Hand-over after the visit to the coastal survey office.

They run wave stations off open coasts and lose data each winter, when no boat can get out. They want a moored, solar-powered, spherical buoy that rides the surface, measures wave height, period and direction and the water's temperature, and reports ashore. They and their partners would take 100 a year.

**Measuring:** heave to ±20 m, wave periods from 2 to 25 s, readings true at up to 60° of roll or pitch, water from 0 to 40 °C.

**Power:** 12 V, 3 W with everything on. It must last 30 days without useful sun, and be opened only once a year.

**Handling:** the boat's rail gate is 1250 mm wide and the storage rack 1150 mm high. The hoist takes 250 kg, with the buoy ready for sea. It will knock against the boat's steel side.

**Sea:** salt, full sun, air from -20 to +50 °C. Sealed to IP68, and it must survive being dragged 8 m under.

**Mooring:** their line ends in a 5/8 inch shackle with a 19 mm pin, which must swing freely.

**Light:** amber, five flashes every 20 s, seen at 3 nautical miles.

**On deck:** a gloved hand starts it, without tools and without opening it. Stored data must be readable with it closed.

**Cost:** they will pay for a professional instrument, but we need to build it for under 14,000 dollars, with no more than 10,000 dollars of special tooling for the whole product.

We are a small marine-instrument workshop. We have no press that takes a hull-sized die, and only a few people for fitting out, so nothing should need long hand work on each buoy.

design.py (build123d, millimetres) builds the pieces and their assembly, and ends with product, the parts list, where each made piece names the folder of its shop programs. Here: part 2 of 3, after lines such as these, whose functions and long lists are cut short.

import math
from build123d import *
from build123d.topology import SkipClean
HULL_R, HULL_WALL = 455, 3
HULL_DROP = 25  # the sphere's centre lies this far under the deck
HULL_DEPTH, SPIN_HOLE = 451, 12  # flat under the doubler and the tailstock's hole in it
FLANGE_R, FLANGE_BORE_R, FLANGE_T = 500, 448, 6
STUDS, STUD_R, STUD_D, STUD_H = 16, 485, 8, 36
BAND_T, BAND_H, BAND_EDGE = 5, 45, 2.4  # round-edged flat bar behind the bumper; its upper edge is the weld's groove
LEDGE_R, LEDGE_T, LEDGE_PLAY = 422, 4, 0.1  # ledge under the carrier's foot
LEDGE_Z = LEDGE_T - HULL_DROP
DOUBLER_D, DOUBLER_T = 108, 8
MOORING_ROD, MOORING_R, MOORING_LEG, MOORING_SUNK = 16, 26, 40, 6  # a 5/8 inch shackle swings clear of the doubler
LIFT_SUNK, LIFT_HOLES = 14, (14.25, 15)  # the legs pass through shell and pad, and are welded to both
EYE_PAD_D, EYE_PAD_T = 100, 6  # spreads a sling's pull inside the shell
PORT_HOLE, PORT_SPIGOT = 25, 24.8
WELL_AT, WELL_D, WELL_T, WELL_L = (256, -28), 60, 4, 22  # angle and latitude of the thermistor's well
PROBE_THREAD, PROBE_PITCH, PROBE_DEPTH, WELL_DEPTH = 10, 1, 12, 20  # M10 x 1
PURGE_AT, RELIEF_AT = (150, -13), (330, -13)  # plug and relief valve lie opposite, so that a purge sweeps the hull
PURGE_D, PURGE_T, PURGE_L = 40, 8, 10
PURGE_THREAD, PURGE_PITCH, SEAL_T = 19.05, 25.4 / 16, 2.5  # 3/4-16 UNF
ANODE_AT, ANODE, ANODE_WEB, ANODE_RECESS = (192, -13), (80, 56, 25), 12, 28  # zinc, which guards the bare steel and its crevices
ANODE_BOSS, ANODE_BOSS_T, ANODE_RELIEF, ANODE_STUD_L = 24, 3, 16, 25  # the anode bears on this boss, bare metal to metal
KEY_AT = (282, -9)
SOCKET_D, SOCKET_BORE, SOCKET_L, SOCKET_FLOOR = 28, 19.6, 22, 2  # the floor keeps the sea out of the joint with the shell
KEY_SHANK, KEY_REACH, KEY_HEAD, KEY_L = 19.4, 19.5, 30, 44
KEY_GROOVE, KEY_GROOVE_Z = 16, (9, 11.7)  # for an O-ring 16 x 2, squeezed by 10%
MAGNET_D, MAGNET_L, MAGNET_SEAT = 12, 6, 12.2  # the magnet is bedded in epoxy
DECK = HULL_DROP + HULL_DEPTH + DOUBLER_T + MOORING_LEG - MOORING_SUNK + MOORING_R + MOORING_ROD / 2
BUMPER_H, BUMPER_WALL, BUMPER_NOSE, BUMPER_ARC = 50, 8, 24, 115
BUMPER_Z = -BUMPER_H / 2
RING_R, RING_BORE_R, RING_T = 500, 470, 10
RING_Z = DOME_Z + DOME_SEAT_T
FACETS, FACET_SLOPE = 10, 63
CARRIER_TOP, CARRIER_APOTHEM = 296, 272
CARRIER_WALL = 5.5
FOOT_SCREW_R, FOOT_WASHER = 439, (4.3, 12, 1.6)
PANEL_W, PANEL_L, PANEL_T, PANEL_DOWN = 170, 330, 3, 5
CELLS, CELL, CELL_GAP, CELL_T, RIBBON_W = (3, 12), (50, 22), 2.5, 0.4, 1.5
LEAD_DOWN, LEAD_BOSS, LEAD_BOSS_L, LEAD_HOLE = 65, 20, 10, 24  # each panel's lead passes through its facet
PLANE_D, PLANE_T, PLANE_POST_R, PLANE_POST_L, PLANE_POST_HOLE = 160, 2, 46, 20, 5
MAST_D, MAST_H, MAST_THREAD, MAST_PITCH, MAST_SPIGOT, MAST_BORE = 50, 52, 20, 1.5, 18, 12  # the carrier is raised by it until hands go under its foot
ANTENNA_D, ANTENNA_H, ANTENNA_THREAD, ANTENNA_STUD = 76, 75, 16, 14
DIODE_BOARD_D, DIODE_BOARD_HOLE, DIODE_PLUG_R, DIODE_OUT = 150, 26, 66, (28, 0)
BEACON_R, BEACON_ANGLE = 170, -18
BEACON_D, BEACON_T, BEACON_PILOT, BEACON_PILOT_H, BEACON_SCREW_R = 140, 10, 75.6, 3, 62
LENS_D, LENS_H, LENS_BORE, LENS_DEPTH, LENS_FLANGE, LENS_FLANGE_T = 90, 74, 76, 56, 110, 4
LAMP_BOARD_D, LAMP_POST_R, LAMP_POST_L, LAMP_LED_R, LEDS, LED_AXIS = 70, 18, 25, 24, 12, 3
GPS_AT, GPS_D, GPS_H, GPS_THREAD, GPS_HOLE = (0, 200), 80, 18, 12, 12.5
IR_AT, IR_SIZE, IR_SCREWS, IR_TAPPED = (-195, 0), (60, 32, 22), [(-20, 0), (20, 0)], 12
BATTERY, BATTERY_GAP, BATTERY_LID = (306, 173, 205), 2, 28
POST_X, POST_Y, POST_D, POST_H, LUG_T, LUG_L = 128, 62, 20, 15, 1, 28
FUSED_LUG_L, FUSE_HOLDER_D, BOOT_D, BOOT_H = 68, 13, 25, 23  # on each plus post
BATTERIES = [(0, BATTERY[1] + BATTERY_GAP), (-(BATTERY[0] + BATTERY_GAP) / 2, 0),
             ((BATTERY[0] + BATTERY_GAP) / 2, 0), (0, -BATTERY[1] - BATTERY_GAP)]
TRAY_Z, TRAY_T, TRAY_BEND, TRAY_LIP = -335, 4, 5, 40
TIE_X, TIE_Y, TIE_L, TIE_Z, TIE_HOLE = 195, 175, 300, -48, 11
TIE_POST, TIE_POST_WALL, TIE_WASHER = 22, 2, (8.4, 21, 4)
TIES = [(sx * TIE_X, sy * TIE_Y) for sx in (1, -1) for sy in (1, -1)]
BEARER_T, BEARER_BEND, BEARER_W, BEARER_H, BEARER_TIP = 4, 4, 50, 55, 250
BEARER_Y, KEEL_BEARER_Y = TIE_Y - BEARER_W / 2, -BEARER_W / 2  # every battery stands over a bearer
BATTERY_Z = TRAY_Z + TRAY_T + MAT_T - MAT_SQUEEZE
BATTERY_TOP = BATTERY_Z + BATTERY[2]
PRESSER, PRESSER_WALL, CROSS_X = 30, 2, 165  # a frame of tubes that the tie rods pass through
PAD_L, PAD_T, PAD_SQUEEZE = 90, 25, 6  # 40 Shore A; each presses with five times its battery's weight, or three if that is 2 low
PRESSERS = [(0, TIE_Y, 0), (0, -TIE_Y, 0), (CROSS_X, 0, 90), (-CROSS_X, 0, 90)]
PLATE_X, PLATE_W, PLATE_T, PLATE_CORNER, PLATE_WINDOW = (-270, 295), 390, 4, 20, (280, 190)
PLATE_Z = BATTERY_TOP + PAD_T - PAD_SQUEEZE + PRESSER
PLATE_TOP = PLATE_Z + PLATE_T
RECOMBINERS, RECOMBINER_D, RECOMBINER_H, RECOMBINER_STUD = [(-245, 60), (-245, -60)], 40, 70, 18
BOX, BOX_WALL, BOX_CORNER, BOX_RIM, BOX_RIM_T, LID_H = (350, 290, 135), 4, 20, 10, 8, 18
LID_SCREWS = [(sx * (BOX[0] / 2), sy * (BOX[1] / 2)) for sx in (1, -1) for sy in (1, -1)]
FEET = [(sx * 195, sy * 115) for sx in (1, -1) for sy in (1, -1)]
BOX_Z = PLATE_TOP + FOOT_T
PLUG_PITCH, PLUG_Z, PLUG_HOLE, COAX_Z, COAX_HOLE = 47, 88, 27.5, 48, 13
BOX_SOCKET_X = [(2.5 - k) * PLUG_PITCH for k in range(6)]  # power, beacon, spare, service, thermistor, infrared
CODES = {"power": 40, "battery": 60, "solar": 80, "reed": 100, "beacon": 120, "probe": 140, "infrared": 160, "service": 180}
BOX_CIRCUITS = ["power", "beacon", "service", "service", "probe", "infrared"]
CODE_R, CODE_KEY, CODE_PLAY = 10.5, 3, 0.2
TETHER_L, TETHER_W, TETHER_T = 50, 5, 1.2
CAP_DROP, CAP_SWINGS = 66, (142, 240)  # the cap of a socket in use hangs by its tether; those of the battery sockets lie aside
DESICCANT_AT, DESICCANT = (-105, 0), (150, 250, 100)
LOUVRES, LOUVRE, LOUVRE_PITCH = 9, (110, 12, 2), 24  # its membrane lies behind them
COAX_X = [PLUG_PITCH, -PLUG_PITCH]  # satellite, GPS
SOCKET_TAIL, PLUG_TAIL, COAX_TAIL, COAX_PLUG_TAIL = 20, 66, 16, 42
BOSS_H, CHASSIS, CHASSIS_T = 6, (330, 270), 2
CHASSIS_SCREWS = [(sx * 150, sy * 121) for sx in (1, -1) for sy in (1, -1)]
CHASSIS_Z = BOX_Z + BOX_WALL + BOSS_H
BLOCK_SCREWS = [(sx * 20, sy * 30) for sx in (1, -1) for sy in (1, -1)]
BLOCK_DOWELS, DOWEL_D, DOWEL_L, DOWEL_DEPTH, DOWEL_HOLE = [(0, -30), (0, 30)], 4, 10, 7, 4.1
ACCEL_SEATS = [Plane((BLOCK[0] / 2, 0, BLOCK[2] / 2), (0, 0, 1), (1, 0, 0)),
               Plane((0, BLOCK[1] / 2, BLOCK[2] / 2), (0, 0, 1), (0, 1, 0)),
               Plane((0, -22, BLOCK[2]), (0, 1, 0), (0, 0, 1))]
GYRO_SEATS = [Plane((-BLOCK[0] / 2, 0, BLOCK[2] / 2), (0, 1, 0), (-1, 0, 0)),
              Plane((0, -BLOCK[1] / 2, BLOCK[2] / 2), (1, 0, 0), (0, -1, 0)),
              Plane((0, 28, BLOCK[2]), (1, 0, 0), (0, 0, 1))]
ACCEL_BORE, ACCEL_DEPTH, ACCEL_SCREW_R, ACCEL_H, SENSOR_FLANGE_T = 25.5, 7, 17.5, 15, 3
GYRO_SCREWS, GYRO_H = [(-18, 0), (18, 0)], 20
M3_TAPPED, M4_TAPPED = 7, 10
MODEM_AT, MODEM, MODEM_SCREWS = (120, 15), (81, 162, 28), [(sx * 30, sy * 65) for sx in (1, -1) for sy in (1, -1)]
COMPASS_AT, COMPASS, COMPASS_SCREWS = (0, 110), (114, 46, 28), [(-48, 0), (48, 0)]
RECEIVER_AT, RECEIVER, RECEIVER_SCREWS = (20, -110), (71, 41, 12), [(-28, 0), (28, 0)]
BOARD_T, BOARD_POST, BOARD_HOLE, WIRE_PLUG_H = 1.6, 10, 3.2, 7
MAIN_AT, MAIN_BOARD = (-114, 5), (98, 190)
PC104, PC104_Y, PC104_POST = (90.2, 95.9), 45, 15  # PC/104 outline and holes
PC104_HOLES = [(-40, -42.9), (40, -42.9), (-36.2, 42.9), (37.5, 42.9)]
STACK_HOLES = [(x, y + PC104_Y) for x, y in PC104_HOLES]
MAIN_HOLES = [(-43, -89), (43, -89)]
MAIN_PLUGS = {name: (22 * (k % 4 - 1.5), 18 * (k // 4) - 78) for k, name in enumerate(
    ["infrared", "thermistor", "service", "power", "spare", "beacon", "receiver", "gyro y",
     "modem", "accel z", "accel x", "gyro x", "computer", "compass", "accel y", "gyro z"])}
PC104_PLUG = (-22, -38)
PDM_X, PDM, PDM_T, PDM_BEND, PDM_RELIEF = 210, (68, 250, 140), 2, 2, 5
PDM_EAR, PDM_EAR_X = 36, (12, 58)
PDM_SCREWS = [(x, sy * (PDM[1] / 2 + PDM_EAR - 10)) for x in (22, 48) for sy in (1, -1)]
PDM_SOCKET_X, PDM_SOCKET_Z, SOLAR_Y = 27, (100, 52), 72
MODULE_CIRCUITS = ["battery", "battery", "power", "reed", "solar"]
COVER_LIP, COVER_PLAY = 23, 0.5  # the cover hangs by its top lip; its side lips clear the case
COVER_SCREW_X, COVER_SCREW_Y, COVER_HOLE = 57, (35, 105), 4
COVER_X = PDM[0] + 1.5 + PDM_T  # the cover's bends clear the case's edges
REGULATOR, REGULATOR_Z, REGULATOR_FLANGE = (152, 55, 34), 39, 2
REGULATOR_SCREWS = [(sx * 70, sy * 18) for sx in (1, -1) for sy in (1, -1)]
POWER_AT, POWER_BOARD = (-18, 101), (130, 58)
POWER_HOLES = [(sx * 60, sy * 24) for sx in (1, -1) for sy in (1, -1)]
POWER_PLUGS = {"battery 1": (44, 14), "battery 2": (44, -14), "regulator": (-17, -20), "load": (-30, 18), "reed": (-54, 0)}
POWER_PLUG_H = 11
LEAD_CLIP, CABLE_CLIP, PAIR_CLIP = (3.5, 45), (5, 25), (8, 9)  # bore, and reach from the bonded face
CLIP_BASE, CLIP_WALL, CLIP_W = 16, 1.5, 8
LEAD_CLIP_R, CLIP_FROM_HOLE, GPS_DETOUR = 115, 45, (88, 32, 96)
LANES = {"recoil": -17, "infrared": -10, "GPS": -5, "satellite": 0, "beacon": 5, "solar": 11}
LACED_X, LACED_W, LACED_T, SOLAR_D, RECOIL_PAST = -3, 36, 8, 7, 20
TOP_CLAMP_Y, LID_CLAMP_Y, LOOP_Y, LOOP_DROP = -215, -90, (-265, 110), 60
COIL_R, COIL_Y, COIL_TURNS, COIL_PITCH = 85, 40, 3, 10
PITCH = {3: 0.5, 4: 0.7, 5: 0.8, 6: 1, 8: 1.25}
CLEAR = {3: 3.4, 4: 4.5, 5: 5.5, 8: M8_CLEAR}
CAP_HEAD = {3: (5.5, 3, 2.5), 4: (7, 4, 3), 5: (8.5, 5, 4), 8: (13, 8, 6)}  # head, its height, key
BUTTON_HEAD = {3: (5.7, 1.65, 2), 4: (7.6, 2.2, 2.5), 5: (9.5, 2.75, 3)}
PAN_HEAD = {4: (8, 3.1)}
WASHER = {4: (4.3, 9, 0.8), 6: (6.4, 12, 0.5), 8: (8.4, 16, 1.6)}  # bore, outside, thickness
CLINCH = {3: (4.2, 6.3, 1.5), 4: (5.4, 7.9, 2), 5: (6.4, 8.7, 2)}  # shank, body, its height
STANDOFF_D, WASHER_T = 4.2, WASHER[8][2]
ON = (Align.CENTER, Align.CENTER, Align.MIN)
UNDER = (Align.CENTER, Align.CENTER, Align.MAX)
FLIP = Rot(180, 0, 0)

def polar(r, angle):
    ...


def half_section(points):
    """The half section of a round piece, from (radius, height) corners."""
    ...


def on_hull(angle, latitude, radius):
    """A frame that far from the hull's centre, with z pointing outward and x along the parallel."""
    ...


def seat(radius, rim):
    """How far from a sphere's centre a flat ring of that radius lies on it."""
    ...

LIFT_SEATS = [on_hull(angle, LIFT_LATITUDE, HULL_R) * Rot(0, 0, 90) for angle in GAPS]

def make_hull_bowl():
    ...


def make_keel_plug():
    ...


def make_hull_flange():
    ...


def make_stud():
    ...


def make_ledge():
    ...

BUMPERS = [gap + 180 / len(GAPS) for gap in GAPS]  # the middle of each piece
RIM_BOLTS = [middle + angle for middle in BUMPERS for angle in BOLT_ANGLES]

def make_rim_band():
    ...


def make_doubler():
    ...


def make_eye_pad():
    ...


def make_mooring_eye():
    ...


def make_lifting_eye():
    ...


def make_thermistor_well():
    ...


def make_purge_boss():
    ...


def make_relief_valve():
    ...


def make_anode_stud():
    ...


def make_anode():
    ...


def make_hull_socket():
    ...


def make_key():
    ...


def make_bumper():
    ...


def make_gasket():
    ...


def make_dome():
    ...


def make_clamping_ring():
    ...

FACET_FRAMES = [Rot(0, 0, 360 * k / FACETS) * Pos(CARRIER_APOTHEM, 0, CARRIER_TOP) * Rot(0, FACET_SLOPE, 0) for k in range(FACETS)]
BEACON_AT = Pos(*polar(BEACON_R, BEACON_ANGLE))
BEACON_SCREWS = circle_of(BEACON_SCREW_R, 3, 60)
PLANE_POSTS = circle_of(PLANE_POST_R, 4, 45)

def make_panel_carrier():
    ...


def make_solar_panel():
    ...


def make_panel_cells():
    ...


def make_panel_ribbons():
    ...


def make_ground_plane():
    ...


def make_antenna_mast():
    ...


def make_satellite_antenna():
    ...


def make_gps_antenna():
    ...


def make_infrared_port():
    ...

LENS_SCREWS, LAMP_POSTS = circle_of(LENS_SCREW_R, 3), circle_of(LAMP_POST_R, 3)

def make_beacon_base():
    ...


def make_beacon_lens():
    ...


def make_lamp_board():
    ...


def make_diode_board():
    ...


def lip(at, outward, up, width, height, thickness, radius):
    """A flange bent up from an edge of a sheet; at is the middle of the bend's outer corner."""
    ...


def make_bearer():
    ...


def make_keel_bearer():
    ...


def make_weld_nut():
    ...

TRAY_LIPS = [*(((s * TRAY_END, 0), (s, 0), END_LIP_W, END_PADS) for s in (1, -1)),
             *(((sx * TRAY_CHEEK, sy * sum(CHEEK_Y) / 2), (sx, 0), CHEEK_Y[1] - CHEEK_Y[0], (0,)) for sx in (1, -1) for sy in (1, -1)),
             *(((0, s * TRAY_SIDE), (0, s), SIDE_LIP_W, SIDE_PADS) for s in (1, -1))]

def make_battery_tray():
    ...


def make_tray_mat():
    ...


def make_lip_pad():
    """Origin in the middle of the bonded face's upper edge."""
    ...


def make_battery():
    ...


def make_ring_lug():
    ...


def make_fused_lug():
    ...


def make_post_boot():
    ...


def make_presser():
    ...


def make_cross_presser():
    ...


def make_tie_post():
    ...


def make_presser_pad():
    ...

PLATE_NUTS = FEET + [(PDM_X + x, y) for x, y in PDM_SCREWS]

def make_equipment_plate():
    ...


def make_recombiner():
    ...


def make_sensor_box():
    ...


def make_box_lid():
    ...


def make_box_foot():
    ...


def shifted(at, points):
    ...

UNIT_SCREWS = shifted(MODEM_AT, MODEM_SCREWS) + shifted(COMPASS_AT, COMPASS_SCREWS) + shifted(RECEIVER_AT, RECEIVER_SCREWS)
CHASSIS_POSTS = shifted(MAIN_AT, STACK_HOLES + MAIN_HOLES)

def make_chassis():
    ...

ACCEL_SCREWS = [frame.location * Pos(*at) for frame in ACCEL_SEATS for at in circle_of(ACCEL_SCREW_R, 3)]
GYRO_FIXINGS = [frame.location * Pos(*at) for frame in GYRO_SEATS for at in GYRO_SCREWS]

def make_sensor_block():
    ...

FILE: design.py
def make_accelerometer():
    with BuildPart() as sensor:
        Cylinder(22, SENSOR_FLANGE_T, align=ON)
        with Locations((0, 0, 1 - ACCEL_DEPTH)):
            Cylinder(12.7, ACCEL_H + ACCEL_DEPTH - 1, align=ON)
        chamfer(sensor.edges().group_by(Axis.Z)[0], 0.5)
        with PolarLocations(ACCEL_SCREW_R, 3):
            Hole(CLEAR[3] / 2)
    return sensor.part


def make_rate_gyro():
    with BuildPart() as gyro:
        with BuildSketch():
            RectangleRounded(46, 18, 4)
        extrude(amount=SENSOR_FLANGE_T)
        Box(24, 18, GYRO_H, align=ON)
        with Locations(*GYRO_SCREWS):
            Hole(CLEAR[3] / 2)
    return gyro.part


def cased_unit(size, screws):
    """A bought module in its case, with M3 threads in its underside."""
    with BuildPart() as unit:
        with BuildSketch():
            RectangleRounded(*size[:2], 4)
        extrude(amount=size[2])
        chamfer(unit.edges().group_by(Axis.Z)[-1], 1.5)
        with Locations(*screws):
            Hole(1.5, M3_TAPPED)
    return unit.part


def square_board(size, holes):
    with BuildPart() as board:
        with BuildSketch():
            RectangleRounded(*size, 3)
        extrude(amount=BOARD_T)
        with Locations(*holes):
            Hole(BOARD_HOLE / 2)
    return board.part


def make_interface_board():
    return square_board(MAIN_BOARD, STACK_HOLES + MAIN_HOLES)


def make_computer():
    with BuildPart() as computer:
        add(square_board(PC104, PC104_HOLES))
        for x, y, size in ((0, 8, (28, 28, 4)), (-28, 8, (12, 22, 2)), (26, 4, (24, 43, 5)), (0, 34, (60, 10, 9)), (*PC104_PLUG, (14, 6, WIRE_PLUG_H))):
            with Locations((x, y, BOARD_T)):
                Box(*size, align=ON)
    return computer.part


def make_desiccant():
    with BuildPart() as pack:
        Box(*DESICCANT, align=ON)
        fillet(pack.edges().filter_by(Axis.Z), 12)
        fillet(pack.edges().group_by(Axis.Z)[-1], 9)
        with Locations((0, 0, DESICCANT[2])), GridLocations(1, LOUVRE_PITCH, 1, LOUVRES):
            Box(*LOUVRE, align=UNDER, mode=Mode.SUBTRACT)
    return pack.part


# ================================================================ power distribution module
PDM_WALL = Plane((PDM_T, 0, 0), (0, 1, 0), (1, 0, 0)).location  # the inside of the wall: y along, z up
PDM_ENDS = [Plane((0, s * PDM[1] / 2, 0), (1, 0, 0), (0, s, 0)) for s in (1, -1)]
# sockets: two for the batteries on the back, the load and the reed switch on the front, the panels on top
PDM_SOCKETS = [*(Pos(PDM_SOCKET_X, 0, z) * end.location for end in PDM_ENDS for z in PDM_SOCKET_Z), Pos(PDM_SOCKET_X, SOLAR_Y, PDM[2])]
COVER_SCREWS = [Pos(COVER_SCREW_X, side * y, PDM[2]) for side in (1, -1) for y in COVER_SCREW_Y]
REGULATOR_AT = PDM_WALL * Pos(0, REGULATOR_Z)
POWER_POSTS = [PDM_WALL * Pos(*at) for at in shifted(POWER_AT, POWER_HOLES)]


def pan_floor(length, height, open_below=False):
    """The flat middle of a folded pan, up to its bends, with a relief at each corner."""
    zone = PDM_T + PDM_BEND
    low = 0 if open_below else zone
    with BuildSketch() as floor:
        with Locations((0, low)):
            Rectangle(length - 2 * zone, height - zone - low, align=(Align.CENTER, Align.MIN))
        with Locations(*((s * (length / 2 - zone), z) for s in (1, -1) for z in (height - zone, low)[:2 - open_below])):
            Rectangle(PDM_RELIEF, PDM_RELIEF, mode=Mode.SUBTRACT)
    return floor.sketch


PDM_INSET = PDM_T + PDM_BEND + PDM_RELIEF / 2  # from a corner of the pan to the ends of its sides


def make_module_case():
    depth, length, height = PDM
    with BuildPart() as case:
        extrude(Plane.YZ * pan_floor(length, height), PDM_T)
        for side in (1, -1):
            add(lip((0, side * length / 2, height / 2), (0, side, 0), (1, 0, 0), height - 2 * PDM_INSET, depth, PDM_T, PDM_BEND))
            add(lip((0, 0, height * (1 + side) / 2), (0, 0, side), (1, 0, 0), length - 2 * PDM_INSET, depth, PDM_T, PDM_BEND))
        with BuildSketch(), Locations((sum(PDM_EAR_X) / 2, 0)):
            RectangleRounded(PDM_EAR_X[1] - PDM_EAR_X[0], length + 2 * PDM_EAR, 4)
        extrude(amount=PDM_T)
        for places, d in (([Pos(*at) for at in PDM_SCREWS], CLEAR[5]), (PDM_SOCKETS, PLUG_HOLE), (COVER_SCREWS, CLINCH[3][0]),
                          ([REGULATOR_AT * Pos(*at) for at in REGULATOR_SCREWS], CLINCH[4][0]), (POWER_POSTS, STANDOFF_D)):
            with Locations(*places):
                Hole(d / 2, PDM_T + 1)
    return case.part


COVER = (PDM[1] + 2 * (PDM_T + COVER_PLAY), PDM[2])  # it stands clear of the plate by one thickness


def make_module_cover():
    """Origin in the middle of the lower edge, on the outer face."""
    length, height = COVER
    with BuildPart() as cover:
        extrude(Plane.YZ * pan_floor(length, height, open_below=True), -PDM_T)
        add(lip((0, 0, height), (0, 0, 1), (-1, 0, 0), length - 2 * PDM_INSET, COVER_LIP, PDM_T, PDM_BEND))
        for side in (1, -1):
            add(lip((0, side * length / 2, (height - PDM_INSET) / 2), (0, side, 0), (-1, 0, 0), height - PDM_INSET, COVER_LIP, PDM_T, PDM_BEND))
        with Locations(*(Pos(-COVER_X, 0) * at for at in COVER_SCREWS)):
            Hole(COVER_HOLE / 2, PDM_T + 1)
    return cover.part


def make_regulator():
    length, width, height = REGULATOR
    with BuildPart() as regulator:
        Box(length, width, REGULATOR_FLANGE, align=ON)
        Box(length - 26, width, height - 12, align=ON)
        with Locations((0, 8)):
            Box(72, 16, height, align=ON)  # terminal strip
        with Locations(*REGULATOR_SCREWS):
            Hole(CLEAR[4] / 2)
    return regulator.part


def make_power_board():
    return square_board(POWER_BOARD, POWER_HOLES)


# ================================================================ connectors and small bought parts
def code_keys(circuit, play=0):
    with BuildSketch() as keys:
        with Locations(*(Rot(0, 0, angle) * Pos(0, CODE_R) for angle in (0, CODES[circuit]))):
            Rectangle(CODE_KEY + 2 * play, CODE_KEY + 2 * play)
    return Pos(0, 0, 8) * keys.sketch


def panel_socket(circuit):
    with BuildPart() as socket:
        revolve(half_section([(0, -SOCKET_TAIL), (12.5, -SOCKET_TAIL), (13.5, 1 - SOCKET_TAIL), (13.5, 0), (19, 0), (19, 4),
                              (15, 4), (15, 16), (14, 17), (11, 17), (11, 8), (0, 8)]), Axis.Z)
        extrude(code_keys(circuit), 8)
    return socket.part


def cable_plug(circuit):
    nose = 11 - CODE_PLAY
    with BuildPart() as plug:
        revolve(half_section([(0, 9), (nose - 0.8, 9), (nose, 9.8), (nose, 17), (15, 17), (15, 5), (18, 5), (19, 6), (19, 24), (16, 26),
                              (16, 48), (9, 48), (9, PLUG_TAIL), (0, PLUG_TAIL)]), Axis.Z)
        extrude(code_keys(circuit, CODE_PLAY), 9, mode=Mode.SUBTRACT)
        with BuildSketch(Plane.XY.offset(48)):
            RegularPolygon(11, 6, major_radius=False)
        extrude(amount=12)
    return plug.part


def make_socket_cap():
    with BuildPart() as cap:
        revolve(half_section([(0, 17), (15, 17), (15, 5), (18, 5), (18, 19), (16, 21), (0, 21)]), Axis.Z)
        with BuildSketch(Plane.YZ), Locations((-TETHER_L / 2, 13.5)):  # its tether hangs in a loop
            SlotOverall(TETHER_L, 17)
            SlotOverall(TETHER_L - 2 * TETHER_T, 17 - 2 * TETHER_T, mode=Mode.SUBTRACT)
            with Locations((TETHER_L / 2, -1.5)):
                Rectangle(34, 16, mode=Mode.SUBTRACT)
        extrude(amount=TETHER_W / 2, both=True)
    return cap.part


def make_hanging_cap():
    """Its tether's eye lies between the socket's flange and the plug's ring."""
    with BuildPart() as cap:
        with BuildSketch(Plane.XY.offset(4)):
            Circle(18)
            Rectangle(TETHER_W, CAP_DROP, align=(Align.CENTER, Align.MAX))
            Circle(15.2, mode=Mode.SUBTRACT)
        extrude(amount=1)
        with Locations((0, -CAP_DROP)):
            add(revolve(half_section([(0, 4), (16, 4), (18, 6), (18, 20), (15, 20), (15, 8), (0, 8)]), Axis.Z, mode=Mode.PRIVATE))
    return cap.part


def cable_clip(bore, reach, width=None):
    """A clip on a stem, with a bonded base; the cable runs along x, and snaps in through a slit."""
    width = width or bore
    with BuildPart() as clip:
        with BuildSketch():
            RectangleRounded(CLIP_BASE, CLIP_BASE + width - bore, CLIP_BASE / 4)
        extrude(amount=CLIP_WALL)
        Box(CLIP_W, 4 + width - bore, reach, align=ON)
        for grow, mode in ((2 * CLIP_WALL, Mode.ADD), (0, Mode.SUBTRACT)):
            with BuildSketch(Plane.YZ), Locations((0, reach)):
                if width > bore:
                    RectangleRounded(width + grow, bore + grow, (2 + grow) / 2)
                else:
                    Circle((bore + grow) / 2)
            extrude(amount=CLIP_W / 2, both=True, mode=mode)
        with Locations((0, 0, reach)):
            Box(CLIP_W, 0.6 * bore, bore, align=ON, mode=Mode.SUBTRACT)
    return clip.part


def make_coax_socket():
    with BuildPart() as socket:
        revolve(half_section([(0, -COAX_TAIL), (6.35, -COAX_TAIL), (6.35, 0), (9, 0), (9, 3), (5.55, 3), (5.55, 15), (0, 15)]), Axis.Z)
    return socket.part


def make_coax_plug():
    with BuildPart() as plug:
        revolve(half_section([(0, 15), (5.55, 15), (5.55, 7), (7.5, 7), (7.5, 22), (4.5, 24), (4, COAX_PLUG_TAIL), (0, COAX_PLUG_TAIL)]), Axis.Z)
    return plug.part


def hex_bolt(d, length, flats, head):
    with BuildPart() as bolt:
        with BuildSketch():
            RegularPolygon(flats / 2, 6, major_radius=False)
        extrude(amount=head)
        Cylinder(d / 2, length, align=UNDER)
    return bolt.part


def make_thermistor():
    with BuildPart() as probe:
        add(hex_bolt(PROBE_THREAD, PROBE_DEPTH - 2, 14, 8))
        Cylinder(3, WELL_DEPTH + 0.8, align=UNDER)
        Cylinder(4, 20, align=ON)
    return probe.part


def slug(d, length):
    with BuildPart() as pin:
        Cylinder(d / 2, length, align=ON)
        chamfer(pin.edges().filter_by(GeomType.CIRCLE), 0.2)
    return pin.part


def socket_screw(d, length, heads=CAP_HEAD):
    across, height, key = heads[d]
    with BuildPart() as screw:
        Cylinder(across / 2, height, align=ON)
        fillet(screw.edges().group_by(Axis.Z)[-1], height * (0.1 if heads is CAP_HEAD else 0.8))
        Cylinder(d / 2, length, align=UNDER)
        chamfer(screw.edges().group_by(Axis.Z)[0], 0.1 * d)
        with BuildSketch(Plane.XY.offset(height)):
            RegularPolygon(key / 2, 6, major_radius=False)
        extrude(amount=-0.55 * height, mode=Mode.SUBTRACT)
    return screw.part


def pan_screw(d, length):
    across, height = PAN_HEAD[d]
    with BuildPart() as screw:
        Cylinder(across / 2, height, align=ON)
        fillet(screw.edges().group_by(Axis.Z)[-1], height / 2)
        Cylinder(d / 2, length, align=UNDER)
        chamfer(screw.edges().group_by(Axis.Z)[0], 0.1 * d)
        with BuildSketch(Plane.XY.offset(height)), PolarLocations(0, 2, angular_range=180):
            Rectangle(d, d / 4)
        extrude(amount=-0.6 * height, mode=Mode.SUBTRACT)
    return screw.part


def threaded_rod(d, length):
    with BuildPart() as rod:
        Cylinder(d / 2, length, align=UNDER)
        chamfer(rod.edges().filter_by(GeomType.CIRCLE), 0.6)
    return rod.part


def hex_nut(d, flats, height, insert=0):
    corner = flats / math.sqrt(3)
    with BuildPart() as nut:
        revolve(half_section([(0, 0), (flats / 2, 0), (corner, 0.06 * flats), (corner, height - 0.06 * flats), (flats / 2, height), (0, height)]), Axis.Z)
        with BuildSketch():
            RegularPolygon(flats / 2, 6, major_radius=False)
        extrude(amount=height, mode=Mode.INTERSECT)
        if insert:
            with Locations((0, 0, height)):
                Cone(0.47 * flats, 0.4 * flats, insert, align=ON)
        Hole(d / 2)
    return nut.part


def washer(bore, outside, thickness):
    with BuildPart() as ring:
        Cylinder(outside / 2, thickness, align=ON)
        Hole(bore / 2)
    return ring.part


def clinch_nut(d):
    shank, body, height = CLINCH[d]
    with BuildPart() as nut:
        Cylinder(body / 2, height, align=ON)
        Cylinder(shank / 2, 0.9, align=UNDER)
        Hole(d / 2)
    return nut.part


def hex_spacer(length):
    with BuildPart() as spacer:
        add(hex_bolt(3, 6, 5.5, length))
        with Locations((0, 0, length)):
            Hole(1.5, M3_TAPPED)
    return spacer.part


def make_o_ring():
    with BuildPart() as ring:
        Torus(9, 1)
    return ring.part


# ================================================================ places
def up(place, z):
    return place * Pos(0, 0, z)


deck = Pos(0, 0, DECK)
centre = deck * Pos(0, 0, -HULL_DROP)
top = deck * Pos(0, 0, CARRIER_TOP)
under_top = top * Pos(0, 0, -CARRIER_WALL)
studs = [deck * Rot(0, 0, 360 * k / STUDS) * Pos(STUD_R, 0) for k in range(STUDS)]
rim_bolts = [deck * Pos(0, 0, BUMPER_Z) * on_hull(angle, 0, FLANGE_R) for angle in RIM_BOLTS]
bolt_seat, nut_seat = BUMPER_WALL, seat(FLANGE_R - BAND_T, 6.5) - FLANGE_R
lifting_eyes = [up(centre * at, -LIFT_SUNK) for at in LIFT_SEATS]
eye_pads = [up(centre * at, seat(HULL_R - HULL_WALL, EYE_PAD_D / 2) - HULL_R) * FLIP for at in LIFT_SEATS]
well = centre * on_hull(*WELL_AT, seat(HULL_R, PORT_HOLE / 2))
purge, relief = (centre * on_hull(*at, seat(HULL_R, PORT_HOLE / 2)) for at in (PURGE_AT, RELIEF_AT))
anode = centre * on_hull(*ANODE_AT, seat(HULL_R, ANODE_RELIEF / 2) + ANODE_BOSS_T)
key_socket = centre * on_hull(*KEY_AT, HULL_R)
reed_socket = centre * on_hull(*KEY_AT, seat(HULL_R - HULL_WALL, SOCKET_D / 2)) * FLIP
key = key_socket * Pos(0, 0, SOCKET_L - KEY_REACH)
probe = well * Pos(0, 0, -WELL_L) * FLIP
keel = centre * Pos(0, 0, -HULL_DEPTH) * FLIP
ties = [deck * Pos(x, y) for x, y in TIES]
batteries = [deck * Pos(x, y, BATTERY_Z) for x, y in BATTERIES]
lip_pads = [deck * Plane((x, y, TRAY_Z + TRAY_LIP), (v, -u, 0), (-u, -v, 0)).location * Pos(along, 0)
            for (x, y), (u, v), _, pads in TRAY_LIPS for along in pads]
pressers = [deck * Pos(x, y, PLATE_Z) * Rot(0, 0, turn) for x, y, turn in PRESSERS]
recombiners = [deck * Pos(*at, PLATE_TOP) for at in RECOMBINERS]
box = deck * Pos(0, 0, BOX_Z)
lid_top = box * Pos(0, 0, BOX[2] + LID_H)
box_front = box * Plane.XZ.offset(BOX[1] / 2).location
box_sockets = [box_front * Pos(x, PLUG_Z) for x in BOX_SOCKET_X]
coax_sockets = [box_front * Pos(x, COAX_Z) for x in COAX_X]
chassis = deck * Pos(0, 0, CHASSIS_Z)
shelf = chassis * Pos(0, 0, CHASSIS_T)
main_board = chassis * Pos(*MAIN_AT, BOARD_POST)
computer = main_board * Pos(0, PC104_Y, BOARD_T + PC104_POST)
module = deck * Pos(PDM_X, 0, PLATE_TOP)
module_sockets = [module * at for at in PDM_SOCKETS]
sockets = {circuit: [at for at, its in zip(box_sockets + module_sockets, BOX_CIRCUITS + MODULE_CIRCUITS) if its == circuit] for circuit in CODES}
hanging_caps = [*(at for at, circuit in zip(box_sockets, BOX_CIRCUITS) if circuit != "service"),
                *(at * Rot(0, 0, -swing) for at, swing in zip(sockets["battery"], CAP_SWINGS)), *sockets["solar"]]
regulator = module * REGULATOR_AT
power_board = module * PDM_WALL * Pos(*POWER_AT, BOARD_POST - PDM_T)
panels = [deck * frame * Pos(PANEL_DOWN + PANEL_L / 2, 0) for frame in FACET_FRAMES]
feet = [deck * Rot(0, 0, 360 * k / FACETS) * Pos(FOOT_SCREW_R, 0, LEDGE_Z + CARRIER_WALL) for k in range(FACETS)]
mast = top * Pos(0, 0, PLANE_T)
diode_board = mast * Pos(0, 0, -PLANE_POST_L) * FLIP
beacon = top * BEACON_AT
top_screws = [under_top * frame * Pos(*at) * FLIP for frame, holes in ((Pos(*IR_AT), IR_SCREWS), (BEACON_AT, BEACON_SCREWS)) for at in holes]
lamp_board = beacon * Pos(0, 0, BEACON_T + BEACON_PILOT_H + LAMP_POST_L)


# Each battery's two wires run as one twisted pair to the line between its posts, and part there, so that they make no loop
# whose field would turn the compass; they are drawn side by side
HIGH, CLIPPED, LOW, WIRE_D = POST_H + 3, PAD_T - PAD_SQUEEZE - PAIR_CLIP[1], 5, 4
PAIR_X = [PDM_X + PDM_SOCKET_X + side * WIRE_D for side in (-1, 1)]
POST_LINES = [y + POST_Y for _, y in BATTERIES]
PAIR_Y = (TIE_Y, 150, 120, -65)  # where each pair runs across, under a tube of the hold-down that carries its clip
# corners from where a pair drops behind its plug, with their height over the batteries
BATTERY_PAIRS = [[(PAIR_X[0], 275, CLIPPED), (130, PAIR_Y[0], CLIPPED), (72, PAIR_Y[0], CLIPPED), (35, 212, HIGH), (35, POST_LINES[0], HIGH)],
                 [(PAIR_X[1], 255, CLIPPED), (136, PAIR_Y[1], CLIPPED), (90, PAIR_Y[1], LOW), (-120, PAIR_Y[1], LOW), (-120, POST_LINES[1], CLIPPED)],
                 [(PAIR_X[0], 228, CLIPPED), (PAIR_X[0], PAIR_Y[2], CLIPPED), (110, PAIR_Y[2], CLIPPED), (110, POST_LINES[2], CLIPPED)],
                 [(PAIR_X[1], 228, CLIPPED), (PAIR_X[1], PAIR_Y[2], LOW), (PAIR_X[1], PAIR_Y[3], LOW), (200, PAIR_Y[3], CLIPPED),
                  (35, PAIR_Y[3], CLIPPED), (35, POST_LINES[3], HIGH)]]
PAIR_CLIPS = [(100, TIE_Y, 0), (161, TIE_Y, 45), (CROSS_X, PAIR_Y[2], 0), (CROSS_X, PAIR_Y[3], 0)]
SOLAR_CLIP = (130, -125)
lugs = [place * Pos(side * POST_X, POST_Y, BATTERY[2] + POST_H) * Rot(0, 0, 90 + side * 90) for place in batteries for side in (1, -1)]
pair_clips = [*(deck * Pos(x, y, PLATE_Z - PRESSER) * Rot(0, 0, turn) * FLIP for x, y, turn in PAIR_CLIPS), lid_top * Pos(*SOLAR_CLIP)]

# Under the carrier's top each lead runs level from its hole, through a clip, to its lane.
TOP_RUNS = {"infrared": [IR_AT, (LANES["infrared"], -160)], "beacon": [polar(BEACON_R, BEACON_ANGLE), (LANES["beacon"], -140)],
            "GPS": [GPS_AT, (0, GPS_DETOUR[2]), (-GPS_DETOUR[0], GPS_DETOUR[1]), (-GPS_DETOUR[0], -GPS_DETOUR[1]), (LANES["GPS"], -GPS_DETOUR[2])],
            "satellite": [(0, 0)]}
bearing = lambda a, b: math.degrees(math.atan2(b[1] - a[1], b[0] - a[0]))
cable_clips = [*(under_top * Pos(*run[0]) * Rot(0, 0, bearing(*run[:2])) * Pos(CLIP_FROM_HOLE, 0) * FLIP for run in TOP_RUNS.values() if run[1:]),
               under_top * Pos(-GPS_DETOUR[0], 0) * Rot(0, 0, 90) * FLIP]
lead_clips = [under_top * Rot(0, 0, 360 * k / FACETS) * Pos(LEAD_CLIP_R, 0) * FLIP for k in range(FACETS)]
band_clamps = [under_top * Pos(LACED_X, TOP_CLAMP_Y) * Rot(0, 0, 90) * FLIP, lid_top * Pos(LACED_X, LID_CLAMP_Y) * Rot(0, 0, 90)]


def spot(place, x=0, y=0, z=0):
    return (place * Pos(x, y, z)).position


def directions(corners):
    return [(b - a).normalized() for a, b in zip(corners, corners[1:])]


def beside(corners, offset):
    """The corners of a run that lies alongside another, and starts at that offset from it."""
    ways, run = directions(corners), [corners[0] + offset]
    for corner, before, after in zip(corners[1:], ways, ways[1:] + ways[-1:]):
        offset = offset - before * (offset.dot(before + after) / before.dot(before + after))
        run.append(corner + offset)
    return run


def lead(d, corners, colour="black"):
    """A cable along straight runs, bent round each corner at four diameters where there is room."""
    ways = directions(corners)
    spreads = [0, *(math.tan(math.radians(u.get_angle(v)) / 2) for u, v in zip(ways, ways[1:])), 0]
    rooms = [0.95 * (b - a).length / ((p + q) or 1) for a, b, p, q in zip(corners, corners[1:], spreads, spreads[1:])]
    through = [(corners[0], ways[0])]
    for k, corner in enumerate(corners[1:-1]):
        radius, before, after = min(4 * d, rooms[k], rooms[k + 1]), ways[k], ways[k + 1]
        reach, bulge = radius * spreads[k + 1], radius * (math.hypot(1, spreads[k + 1]) - 1)
        through += [(corner - before * reach, before), (corner + (after - before).normalized() * bulge, (before + after).normalized()),
                    (corner + after * reach, after)]
    through.append((corners[-1], ways[-1]))
    return {"d": d, "finish": f"{colour} rubber", "through": [["buoy", list(at), list(way)] for at, way in through]}


def level(point, z, frame=deck):
    """The point straight above or below, at that height over a frame."""
    return Vector(point.X, point.Y, frame.position.Z + z)


def to_main_board(d, corners, plug, height, colour="grey"):
    """On from the last corner at one height over the chassis, and down into a plug of the interface board."""
    end = spot(main_board, *MAIN_PLUGS[plug], BOARD_T + (POWER_PLUG_H if plug == "power" else WIRE_PLUG_H))
    return lead(d, [*corners, level(end, height, shelf), end], colour)


def from_sensor(frame, tip, clear, plug, height):
    start = [spot(shelf * frame.location, z=tip + out) for out in (0, clear)[:1 + bool(clear)]]
    return to_main_board(3, [*start, level(start[-1], height, shelf)], plug, height)


def from_unit(start, plug, height):
    return to_main_board(3, [start, level(start, height, shelf)], plug, height)


def in_module(d, socket, between, end):
    """From the back of one of the module's sockets, under its cover and down on a terminal."""
    run = [spot(module_sockets[socket], z=-SOCKET_TAIL - inward) for inward in (0, 16)]
    over = Vector(module.position.X + PDM[0] - 13, end.Y, end.Z)
    return lead(d, [*run, spot(module, PDM[0] - 13, *between), over, end], "red")


def power_plug(name):
    return spot(power_board, *POWER_PLUGS[name], BOARD_T + POWER_PLUG_H)


HIGH_CLAMP, LOW_CLAMP = (spot(clamp, z=CABLE_CLIP[1]).Z for clamp in band_clamps)

def laced(d, name, before, after):
    """A lead that runs in its lane through the carrier's clamp, down an S, round the coil and through the lid's clamp."""
    (front, back), lane, middle = LOOP_Y, LANES[name], LACED_X + COIL_R
    fall, coil_top = HIGH_CLAMP - LOOP_DROP, LOW_CLAMP + COIL_TURNS * COIL_PITCH
    bends = [Vector(lane, y, z) for y, z in ((front, HIGH_CLAMP), (front, fall), (back, fall), (back, coil_top), (COIL_Y, coil_top))]
    turns = [Pos(middle, COIL_Y, coil_top - COIL_PITCH * angle / 360) * Rot(0, 0, angle) for angle in range(45, 360 * COIL_TURNS, 45)]
    cable = lead(d, before + bends)
    cable["through"] += [["buoy", list(spot(at, lane - middle)), list(spot(at, y=-1) - at.position)] for at in turns]
    cable["through"] += lead(d, [Vector(lane, COIL_Y, LOW_CLAMP), *after])["through"]
    return cable


def from_carrier(name, start, socket, tail):
    """Under the carrier's top, down the laced band and into a plug on the sensor box's front."""
    turn = spot(socket, z=tail + 50)
    run = [spot(under_top, *at, -CABLE_CLIP[1]) for at in TOP_RUNS[name]]
    return laced(CABLE_CLIP[0], name, [start, *run],
                 [Vector(LANES[name], SOLAR_CLIP[1], LOW_CLAMP), Vector(turn.X, turn.Y, LOW_CLAMP), turn, spot(socket, z=tail)])


def solar_cable():
    start, end = spot(diode_board, *DIODE_OUT, BOARD_T + POWER_PLUG_H), spot(sockets["solar"][0], z=PLUG_TAIL)
    lane, dip, over = LANES["solar"], start.Z - 32, end + Vector(0, 0, 35)
    rise = [Vector(start.X, start.Y, dip), Vector(lane, -60, dip), Vector(lane, -130, dip), Vector(lane, -185, HIGH_CLAMP)]
    on_lid = [spot(pair_clips[-1], x, 0, PAIR_CLIP[1]) for x in (-40, 40)]
    return laced(SOLAR_D, "solar", [start, *rise], [Vector(lane, SOLAR_CLIP[1], LOW_CLAMP), *on_lid, Vector(over.X, -40, over.Z), over, end])


def recoil_tube():
    lane = LANES["recoil"]
    tube = laced(LACED_T, "recoil", [Vector(lane, TOP_CLAMP_Y + RECOIL_PAST, HIGH_CLAMP)], [Vector(lane, LID_CLAMP_Y - RECOIL_PAST, LOW_CLAMP)])
    return {**tube, "finish": "white plastic"}


def battery_pair(k):
    start = spot(sockets["battery"][k // 2], z=PLUG_TAIL)
    x, y, _ = BATTERY_PAIRS[k][0]
    corners = [Vector(x, start.Y, start.Z), Vector(x, y, start.Z), *(spot(deck, x, y, BATTERY_TOP + z) for x, y, z in BATTERY_PAIRS[k])]
    runs = sorted((beside(corners, Vector(side * WIRE_D / 2, 0, 0)) for side in (1, -1)), key=lambda run: -run[-1].X)
    wires = []
    for run, lug, length, colour in zip(runs, lugs[2 * k:], (FUSED_LUG_L, LUG_L), ("red", "black")):
        end = spot(lug, length, 0, 3)
        if abs(end.X) > CROSS_X:  # it stays low until it is past the cross presser
            run += [Vector(math.copysign(CROSS_X + PRESSER / 2 + 5, end.X), end.Y, run[-1].Z), spot(lug, length + 8, 0, 3)]
        wires.append(lead(WIRE_D, [*run, end], colour))
    return wires


def panel_lead(k):
    frame = deck * FACET_FRAMES[k] * Pos(LEAD_DOWN, 0)
    held = spot(lead_clips[k], z=LEAD_CLIP[1])
    end = level(spot(deck, *polar(DIODE_PLUG_R, 360 * k / FACETS)), -BOARD_T - WIRE_PLUG_H, diode_board)
    return lead(LEAD_CLIP[0], [spot(frame, z=-LEAD_BOSS_L), spot(frame, z=-LEAD_BOSS_L - 20), spot(lead_clips[k], 60, 0, LEAD_CLIP[1]),
                               Vector(end.X, end.Y, held.Z), end])


def harness():
    solar_post, battery_post, load_post = (spot(regulator, x, 8, REGULATOR[2]) for x in (20, -4, -28))
    lifted = Vector(PDM[0] - 13 - PDM_T - REGULATOR[2], 0, 0)
    charge = power_plug("regulator")
    sat_lead, gps_lead = spot(shelf, MODEM_AT[0], MODEM_AT[1] - MODEM[1] / 2, MODEM[2] / 2), spot(shelf, RECEIVER_AT[0] - 25, RECEIVER_AT[1] + 12, RECEIVER[2])
    coax_in = [[spot(at, z=-COAX_TAIL - inward) for inward in (31, 0)] for at in coax_sockets]
    probe_run = [spot(probe, z=out) for out in (20, 50)]
    probe_turn = spot(box_sockets[4], z=PLUG_TAIL + 90)
    return [
        *(wire for k in range(len(BATTERIES)) for wire in battery_pair(k)),
        *(panel_lead(k) for k in range(FACETS)),
        solar_cable(), recoil_tube(),
        lead(7, [spot(module_sockets[2], z=PLUG_TAIL), spot(module_sockets[2], z=PLUG_TAIL + 65),
                 spot(box_sockets[0], z=PLUG_TAIL + 45), spot(box_sockets[0], z=PLUG_TAIL)]),
        lead(4, [spot(reed_socket, z=SOCKET_L + 4), spot(reed_socket, z=90), spot(module_sockets[3], z=PLUG_TAIL + 90), spot(module_sockets[3], z=PLUG_TAIL)]),
        lead(4, [*probe_run, probe_turn, spot(box_sockets[4], z=PLUG_TAIL)]),
        from_carrier("beacon", spot(lamp_board, z=-POWER_PLUG_H), box_sockets[1], PLUG_TAIL),
        from_carrier("infrared", spot(top, *IR_AT), box_sockets[5], PLUG_TAIL),
        from_carrier("satellite", spot(mast, z=MAST_H - ANTENNA_STUD), coax_sockets[0], COAX_PLUG_TAIL),
        from_carrier("GPS", spot(top, *GPS_AT, -14), coax_sockets[1], COAX_PLUG_TAIL),
        in_module(5, 0, (60, 104), power_plug("battery 1")),
        in_module(5, 1, (62, 68), power_plug("battery 2")),
        in_module(4, 2, (-72, 102), power_plug("load")),
        in_module(3, 3, (-74, 70), power_plug("reed")),
        in_module(4, 4, (48, 76), solar_post),
        *(lead(4, [post, post + lifted, Vector((post + lifted).X, pin.Y, pin.Z), pin], "red")
          for post, pin in ((battery_post, charge + Vector(0, 3, 0)), (load_post, charge - Vector(0, 3, 0)))),
        *(to_main_board(4, [spot(at, z=-SOCKET_TAIL), spot(at, z=-SOCKET_TAIL - inward)], plug, PLUG_Z + BOX_Z - CHASSIS_Z - CHASSIS_T, "black")
          for at, plug, inward in zip(box_sockets, ("power", "beacon", "spare", "service", "thermistor", "infrared"), (42, 54, 34, 28, 22, 18))),
        *(from_sensor(frame, ACCEL_H, clear, f"accel {axis}", height)
          for frame, axis, clear, height in zip(ACCEL_SEATS, "xyz", (18, 14, 0), (100, 106, 94))),
        *(from_sensor(frame, GYRO_H, clear, f"gyro {axis}", height)
          for frame, axis, clear, height in zip(GYRO_SEATS, "xyz", (12, 14, 0), (56, 60, 88))),
        from_unit(spot(shelf, COMPASS_AT[0] - 30, COMPASS_AT[1], COMPASS[2]), "compass", 112),
        from_unit(spot(shelf, MODEM_AT[0], MODEM_AT[1] - 55, MODEM[2]), "modem", 118),
        from_unit(spot(shelf, RECEIVER_AT[0] + 5, RECEIVER_AT[1], RECEIVER[2]), "receiver", 50),
        from_unit(spot(computer, *PC104_PLUG, BOARD_T + WIRE_PLUG_H), "computer", 62),
        lead(2.5, [sat_lead, sat_lead - Vector(0, 26, 0), *coax_in[0]], "brown"),
        lead(2.5, [gps_lead, level(gps_lead, 0, coax_sockets[1]), *coax_in[1]], "brown"),
    ]


def copies(name, count, first=1):
    return [f"{name}-{k}" for k in range(first, first + count)]


def put(names, place=None, travel=40, way=(0, 0, 1)):
    """A step of assembly: the copies come along the z of their place, or else along way."""
    if place:
        way = spot(place, z=1) - place.position
    return {"put": [names] if isinstance(names, str) else names, "from": list(way), "travel": travel}


def each(name, places, travel=40, first=1):
    return [put(copy, place, travel) for copy, place in zip(copies(name, len(places), first), places)]


def thread(d, pitch, start, end, male=False, at=(0, 0)):
    return {"male": male, "d": d, "pitch": pitch, "from": [*at, start], "to": [*at, end]}


def made(folder, material, finish):
    return {"folder": folder, "material": material, "finish": finish}


def a4(size):
    return {"bought": size, "material": "stainless steel 316", "finish": "stainless steel"}


def unit(name, finish, material, grams, threads=()):
    return {"bought": name, "finish": finish, "material": material, "grams": grams, **({"threads": list(threads)} if threads else {})}


if __name__ == "__main__":
    m8_washer, m8_nut, m8_lock_nut = washer(*WASHER[8]), hex_nut(8, 13, 6.8), hex_nut(8, 13, 6.8, 2.4)
    stud, bumper_bolt, bumper = make_stud(), socket_screw(8, 25), make_bumper()
    lifting_eye, hull_socket, bearer, battery = make_lifting_eye(), make_hull_socket(), make_bearer(), make_battery()
    weld_nut, tie_rod, presser, presser_pad = make_weld_nut(), threaded_rod(8, TIE_L), make_presser(), make_presser_pad()
    eye_pad, cross_presser, fused_lug, post_boot = make_eye_pad(), make_cross_presser(), make_fused_lug(), make_post_boot()
    ring_lug, post_bolt, box_foot, dowel = make_ring_lug(), hex_bolt(6, 12, 10, 4), make_box_foot(), slug(DOWEL_D, DOWEL_L)
    accelerometer, rate_gyro, spacer, lamp_spacer = make_accelerometer(), make_rate_gyro(), hex_spacer(PC104_POST), hex_spacer(LAMP_POST_L)
    purge_boss, purge_seal, tie_post, recombiner = make_purge_boss(), washer(19.7, 26.9, SEAL_T), make_tie_post(), make_recombiner()
    socket, plug = ({circuit: coded(circuit) for circuit in CODES} for coded in (panel_socket, cable_plug))
    socket_nut, socket_cap, hanging_cap = hex_nut(27, 32, 5), make_socket_cap(), make_hanging_cap()
    lead_clip, top_clip, pair_clip = cable_clip(*LEAD_CLIP), cable_clip(*CABLE_CLIP), cable_clip(*PAIR_CLIP)
    band_clamp = cable_clip(LACED_T, CABLE_CLIP[1], LACED_W)
    coax_socket, coax_nut, coax_plug = make_coax_socket(), hex_nut(12.7, 16, 3), make_coax_plug()
    solar_panel, panel_cells, panel_ribbons = make_solar_panel(), make_panel_cells(), make_panel_ribbons()
    m3x6, m3x8, m3x10 = socket_screw(3, 6, BUTTON_HEAD), socket_screw(3, 8), socket_screw(3, 10)
    m4x8, m4x10, m4x12, m4x16 = socket_screw(4, 8), socket_screw(4, 10, BUTTON_HEAD), pan_screw(4, 12), socket_screw(4, 16, BUTTON_HEAD)
    m5x8, m5x10, m5x20 = socket_screw(5, 8), socket_screw(5, 10), socket_screw(5, 20)
    m3_clinch, m4_clinch, m5_clinch, m4_washer = clinch_nut(3), clinch_nut(4), clinch_nut(5), washer(*WASHER[4])
    foot_washer, post_washer, tie_washer, lip_pad = washer(*FOOT_WASHER), washer(*WASHER[6]), washer(*TIE_WASHER), make_lip_pad()
    standoff, long_standoff = washer(3, STANDOFF_D, BOARD_POST), washer(3, STANDOFF_D, PLANE_POST_L)

    assembly = Compound(children=[
        centre * make_hull_bowl(),  # Hull bowl-1
        up(centre, HULL_WALL - HULL_DEPTH) * make_keel_plug(),  # Keel plug-1
        up(deck, -FLANGE_T) * make_hull_flange(),  # Hull flange-1
        up(deck, -FLANGE_T) * make_rim_band(),  # Rim band-1
        up(deck, LEDGE_Z - LEDGE_T) * make_ledge(),  # Ledge-1
        *[at * stud for at in studs],  # Stud
        keel * make_doubler(),  # Doubler-1
        up(keel, DOUBLER_T - MOORING_SUNK) * make_mooring_eye(),  # Mooring eye-1
        *[at * lifting_eye for at in lifting_eyes],  # Lifting eye
        *[at * eye_pad for at in eye_pads],  # Eye pad
        well * make_thermistor_well(),  # Thermistor well-1
        probe * make_thermistor(),  # Thermistor-1
        *[at * purge_boss for at in (purge, relief)],  # Purge boss
        *[up(at, PURGE_T) * purge_seal for at in (purge, relief)],  # Purge seal
        up(purge, PURGE_T + SEAL_T) * hex_bolt(PURGE_THREAD, 14, 27, 7),  # Purge plug-1
        up(relief, PURGE_T + SEAL_T) * make_relief_valve(),  # Relief valve-1
        up(anode, -ANODE_BOSS_T) * make_anode_stud(),  # Anode stud-1
        anode * make_anode(),  # Anode-1
        up(anode, ANODE_WEB) * m8_washer,  # Anode washer-1
        up(anode, ANODE_WEB + WASHER_T) * m8_lock_nut,  # Anode nut-1
        *[at * hull_socket for at in (key_socket, reed_socket)],  # Hull socket
        up(reed_socket, SOCKET_FLOOR) * slug(SOCKET_BORE - 0.2, SOCKET_L + 4 - SOCKET_FLOOR),  # Reed switch-1
        key * make_key(),  # Key-1
        key * slug(MAGNET_D, MAGNET_L),  # Key magnet-1
        up(key, sum(KEY_GROOVE_Z) / 2) * make_o_ring(),  # Key O-ring-1
        *[up(deck, BUMPER_Z) * Rot(0, 0, middle) * bumper for middle in BUMPERS],  # Bumper
        *[up(at, bolt_seat) * m8_washer for at in rim_bolts],  # Bumper washer
        *[up(at, bolt_seat + WASHER_T) * bumper_bolt for at in rim_bolts],  # Bumper bolt
        *[up(at, nut_seat) * FLIP * m8_lock_nut for at in rim_bolts],  # Bumper nut

        *[deck * Rot(0, 0, half) * Pos(0, BEARER_Y, TRAY_Z) * bearer for half in (0, 180)],  # Bearer
        deck * Pos(0, KEEL_BEARER_Y, TRAY_Z) * make_keel_bearer(),  # Keel bearer-1
        *[up(at, TRAY_Z - BEARER_T) * FLIP * weld_nut for at in ties],  # Weld nut
        up(deck, TRAY_Z) * make_battery_tray(),  # Battery tray-1
        up(deck, TRAY_Z + TRAY_T) * make_tray_mat(),  # Tray mat-1
        *[at * lip_pad for at in lip_pads],  # Lip pad
        *[up(at, TIE_Z) * tie_rod for at in ties],  # Tie rod
        *[up(at, TRAY_Z + TRAY_T) * m8_washer for at in ties],  # Tray washer
        *[up(at, TRAY_Z + TRAY_T + WASHER_T) * m8_nut for at in ties],  # Tray nut
        *[up(at, TRAY_Z + TRAY_T) * tie_post for at in ties],  # Tie post
        *[at * battery for at in batteries],  # Battery
        *[at * fused_lug for at in lugs[::2]],  # Fused lug
        *[at * ring_lug for at in lugs[1::2]],  # Ring lug
        *[up(at, LUG_T) * post_washer for at in lugs],  # Post washer
        *[up(at, LUG_T + WASHER[6][2]) * post_bolt for at in lugs],  # Post bolt
        *[up(at, -POST_H) * post_boot for at in lugs[::2]],  # Post boot
        up(deck, PLATE_Z) * make_equipment_plate(),  # Equipment plate-1
        *[up(at, -PRESSER / 2) * presser for at in pressers[:2]],  # Presser
        *[up(at, -PRESSER / 2) * cross_presser for at in pressers[2:]],  # Cross presser
        *[up(at, -PRESSER - PAD_T) * presser_pad for at in pressers],  # Presser pad
        *[deck * Pos(*at, PLATE_Z) * FLIP * m5_clinch for at in PLATE_NUTS],  # Plate nut
        *[up(at, PLATE_TOP) * tie_washer for at in ties],  # Tie washer
        *[up(at, PLATE_TOP + TIE_WASHER[2]) * m8_lock_nut for at in ties],  # Tie nut
        *[at * recombiner for at in recombiners],  # Recombiner
        *[up(at, -PLATE_T) * FLIP * m8_lock_nut for at in recombiners],  # Recombiner nut
        *[at * pair_clip for at in pair_clips],  # Pair clip

        box * make_sensor_box(),  # Sensor box-1
        *[deck * Pos(x, y, PLATE_TOP) * Rot(0, 0, 180 * (x < 0)) * box_foot for x, y in FEET],  # Box foot
        *[box * Pos(*at) * m5x10 for at in FEET],  # Box screw
        up(box, BOX[2]) * make_box_lid(),  # Box lid-1
        *[box * Pos(*at, BOX[2] + LID_H - 6) * m5x20 for at in LID_SCREWS],  # Lid screw
        lid_top * Pos(*DESICCANT_AT) * make_desiccant(),  # Desiccant-1
        chassis * make_chassis(),  # Chassis-1
        *[shelf * Pos(*at) * m5x8 for at in CHASSIS_SCREWS],  # Chassis screw
        *[chassis * Pos(*at) * standoff for at in CHASSIS_POSTS],  # Chassis standoff
        shelf * make_sensor_block(),  # Sensor block-1
        *[shelf * Pos(*at, DOWEL_DEPTH - DOWEL_L) * dowel for at in BLOCK_DOWELS],  # Dowel
        *[chassis * Pos(*at) * FLIP * m4x10 for at in BLOCK_SCREWS],  # Block screw
        *[shelf * frame.location * accelerometer for frame in ACCEL_SEATS],  # Accelerometer
        *[shelf * frame.location * rate_gyro for frame in GYRO_SEATS],  # Rate gyro
        *[up(shelf * at, SENSOR_FLANGE_T) * m3x8 for at in ACCEL_SCREWS + GYRO_FIXINGS],  # Sensor screw
        shelf * Pos(*MODEM_AT) * cased_unit(MODEM, MODEM_SCREWS),  # Modem-1
        shelf * Pos(*COMPASS_AT) * cased_unit(COMPASS, COMPASS_SCREWS),  # Compass-1
        shelf * Pos(*RECEIVER_AT) * cased_unit(RECEIVER, RECEIVER_SCREWS),  # GPS receiver-1
        *[chassis * Pos(*at) * FLIP * m3x8 for at in UNIT_SCREWS],  # Unit screw
        main_board * make_interface_board(),  # Interface board-1
        *[main_board * Pos(*at, BOARD_T) * m3x6 for at in MAIN_HOLES],  # Interface screw
        *[main_board * Pos(*at, BOARD_T) * spacer for at in STACK_HOLES],  # Stack spacer
        computer * make_computer(),  # Computer-1
        *[computer * Pos(*at, BOARD_T) * m3x6 for at in PC104_HOLES],  # Computer screw

        module * make_module_case(),  # Module case-1
        *[module * Pos(*at, PDM_T) * m5x10 for at in PDM_SCREWS],  # Module screw
        module * Pos(COVER_X, 0, PDM_T) * make_module_cover(),  # Module cover-1
        *[up(module * at, -PDM_T) * FLIP * m3_clinch for at in COVER_SCREWS],  # Cover nut
        *[up(module * at, PDM_T) * m3x8 for at in COVER_SCREWS],  # Cover screw
        regulator * make_regulator(),  # Regulator-1
        *[regulator * Pos(*at, -PDM_T) * FLIP * m4_clinch for at in REGULATOR_SCREWS],  # Regulator nut
        *[regulator * Pos(*at, REGULATOR_FLANGE) * m4x8 for at in REGULATOR_SCREWS],  # Regulator screw
        *[up(module * at, -PDM_T) * standoff for at in POWER_POSTS],  # Module standoff
        power_board * make_power_board(),  # Power board-1
        *[power_board * Pos(*at, BOARD_T) * m3x6 for at in POWER_HOLES],  # Power board screw
        *[at * socket["power"] for at in sockets["power"]],  # Panel socket
        *[at * socket["battery"] for at in sockets["battery"]],  # Battery socket
        *[at * socket["solar"] for at in sockets["solar"]],  # Solar socket
        *[at * socket["reed"] for at in sockets["reed"]],  # Reed socket
        *[at * socket["beacon"] for at in sockets["beacon"]],  # Beacon socket
        *[at * socket["probe"] for at in sockets["probe"]],  # Probe socket
        *[at * socket["infrared"] for at in sockets["infrared"]],  # Infrared socket
        *[at * socket["service"] for at in sockets["service"]],  # Service socket
        *[up(at, -BOX_WALL) * FLIP * socket_nut for at in box_sockets],  # Socket nut
        *[up(at, -PDM_T) * FLIP * socket_nut for at in module_sockets],  # Socket nut
        *[at * plug["power"] for at in sockets["power"]],  # Cable plug
        *[at * plug["battery"] for at in sockets["battery"]],  # Battery plug
        *[at * plug["solar"] for at in sockets["solar"]],  # Solar plug
        *[at * plug["reed"] for at in sockets["reed"]],  # Reed plug
        *[at * plug["beacon"] for at in sockets["beacon"]],  # Beacon plug
        *[at * plug["probe"] for at in sockets["probe"]],  # Probe plug
        *[at * plug["infrared"] for at in sockets["infrared"]],  # Infrared plug
        *[at * socket_cap for at in sockets["service"]],  # Socket cap
        *[at * hanging_cap for at in hanging_caps],  # Hanging cap
        *[at * coax_socket for at in coax_sockets],  # Coax socket
        *[up(at, -BOX_WALL) * FLIP * coax_nut for at in coax_sockets],  # Coax nut
        *[at * coax_plug for at in coax_sockets],  # Coax plug

        deck * make_panel_carrier(),  # Panel carrier-1
        *[at * foot_washer for at in feet],  # Foot washer
        *[up(at, FOOT_WASHER[2]) * m4x12 for at in feet],  # Foot screw
        *[at * solar_panel for at in panels],  # Solar panel
        *[up(at, PANEL_T) * panel_cells for at in panels],  # Panel cells
        *[up(at, PANEL_T + CELL_T) * panel_ribbons for at in panels],  # Panel ribbons
        top * make_ground_plane(),  # Ground plane-1
        *[mast * Pos(*at) * FLIP * long_standoff for at in PLANE_POSTS],  # Plane standoff
        mast * make_antenna_mast(),  # Antenna mast-1
        under_top * FLIP * hex_nut(MAST_THREAD, 30, 10),  # Mast nut-1
        up(mast, MAST_H) * make_satellite_antenna(),  # Satellite antenna-1
        diode_board * make_diode_board(),  # Diode board-1
        *[diode_board * Pos(*at, BOARD_T) * m3x6 for at in PLANE_POSTS],  # Diode board screw
        top * Pos(*GPS_AT) * make_gps_antenna(),  # GPS antenna-1
        under_top * Pos(*GPS_AT) * FLIP * hex_nut(GPS_THREAD, 18, 6),  # GPS nut-1
        top * Pos(*IR_AT) * make_infrared_port(),  # Infrared port-1
        beacon * make_beacon_base(),  # Beacon base-1
        *[at * m4_washer for at in top_screws],  # Top washer
        *[up(at, WASHER[4][2]) * m4x16 for at in top_screws],  # Top screw
        *[up(lamp_board, -LAMP_POST_L) * Pos(*at) * lamp_spacer for at in LAMP_POSTS],  # Lamp spacer
        lamp_board * make_lamp_board(),  # Lamp board-1
        *[lamp_board * Pos(*at, BOARD_T) * m3x6 for at in LAMP_POSTS],  # Lamp board screw
        up(beacon, BEACON_T) * make_beacon_lens(),  # Beacon lens-1
        *[beacon * Pos(*at, BEACON_T + LENS_FLANGE_T) * m3x10 for at in LENS_SCREWS],  # Lens screw
        *[at * lead_clip for at in lead_clips],  # Lead clip
        *[at * top_clip for at in cable_clips],  # Cable clip
        *[at * band_clamp for at in band_clamps],  # Band clamp

        deck * make_gasket(),  # Gasket-1
        deck * make_dome(),  # Dome-1
        up(deck, RING_Z) * make_clamping_ring(),  # Clamping ring-1
        *[up(at, RING_Z + RING_T) * m8_washer for at in studs],  # Ring washer
        *[up(at, RING_Z + RING_T + WASHER_T) * m8_lock_nut for at in studs],  # Ring nut
    ])

    STEEL, BARE, YELLOW, ALLOY = "stainless steel 316", "stainless steel", "#f0c814 paint", "aluminium 5052-H32"
    ENCLOSURE = "polyester enclosure NEMA 4X 350 x 290 x 150 with gasketed lid and feet, pierced"
    MODULE = "solar panel 6 W 17 V, 36 cells, 330 x 170, with lead"
    BULKHEAD = "TNC bulkhead socket with nut"
    DOWN = (0, 0, -1)
    tapped = lambda holes: [thread(3, PITCH[3], 0, M3_TAPPED, at=at) for at in holes]
    pillar = lambda length, grams: unit(f"hexagon spacer M3 x {length}, male and female", "nickel", "brass C360", grams,
                                        [thread(3, PITCH[3], 0, -6, True), thread(3, PITCH[3], length, length - M3_TAPPED)])
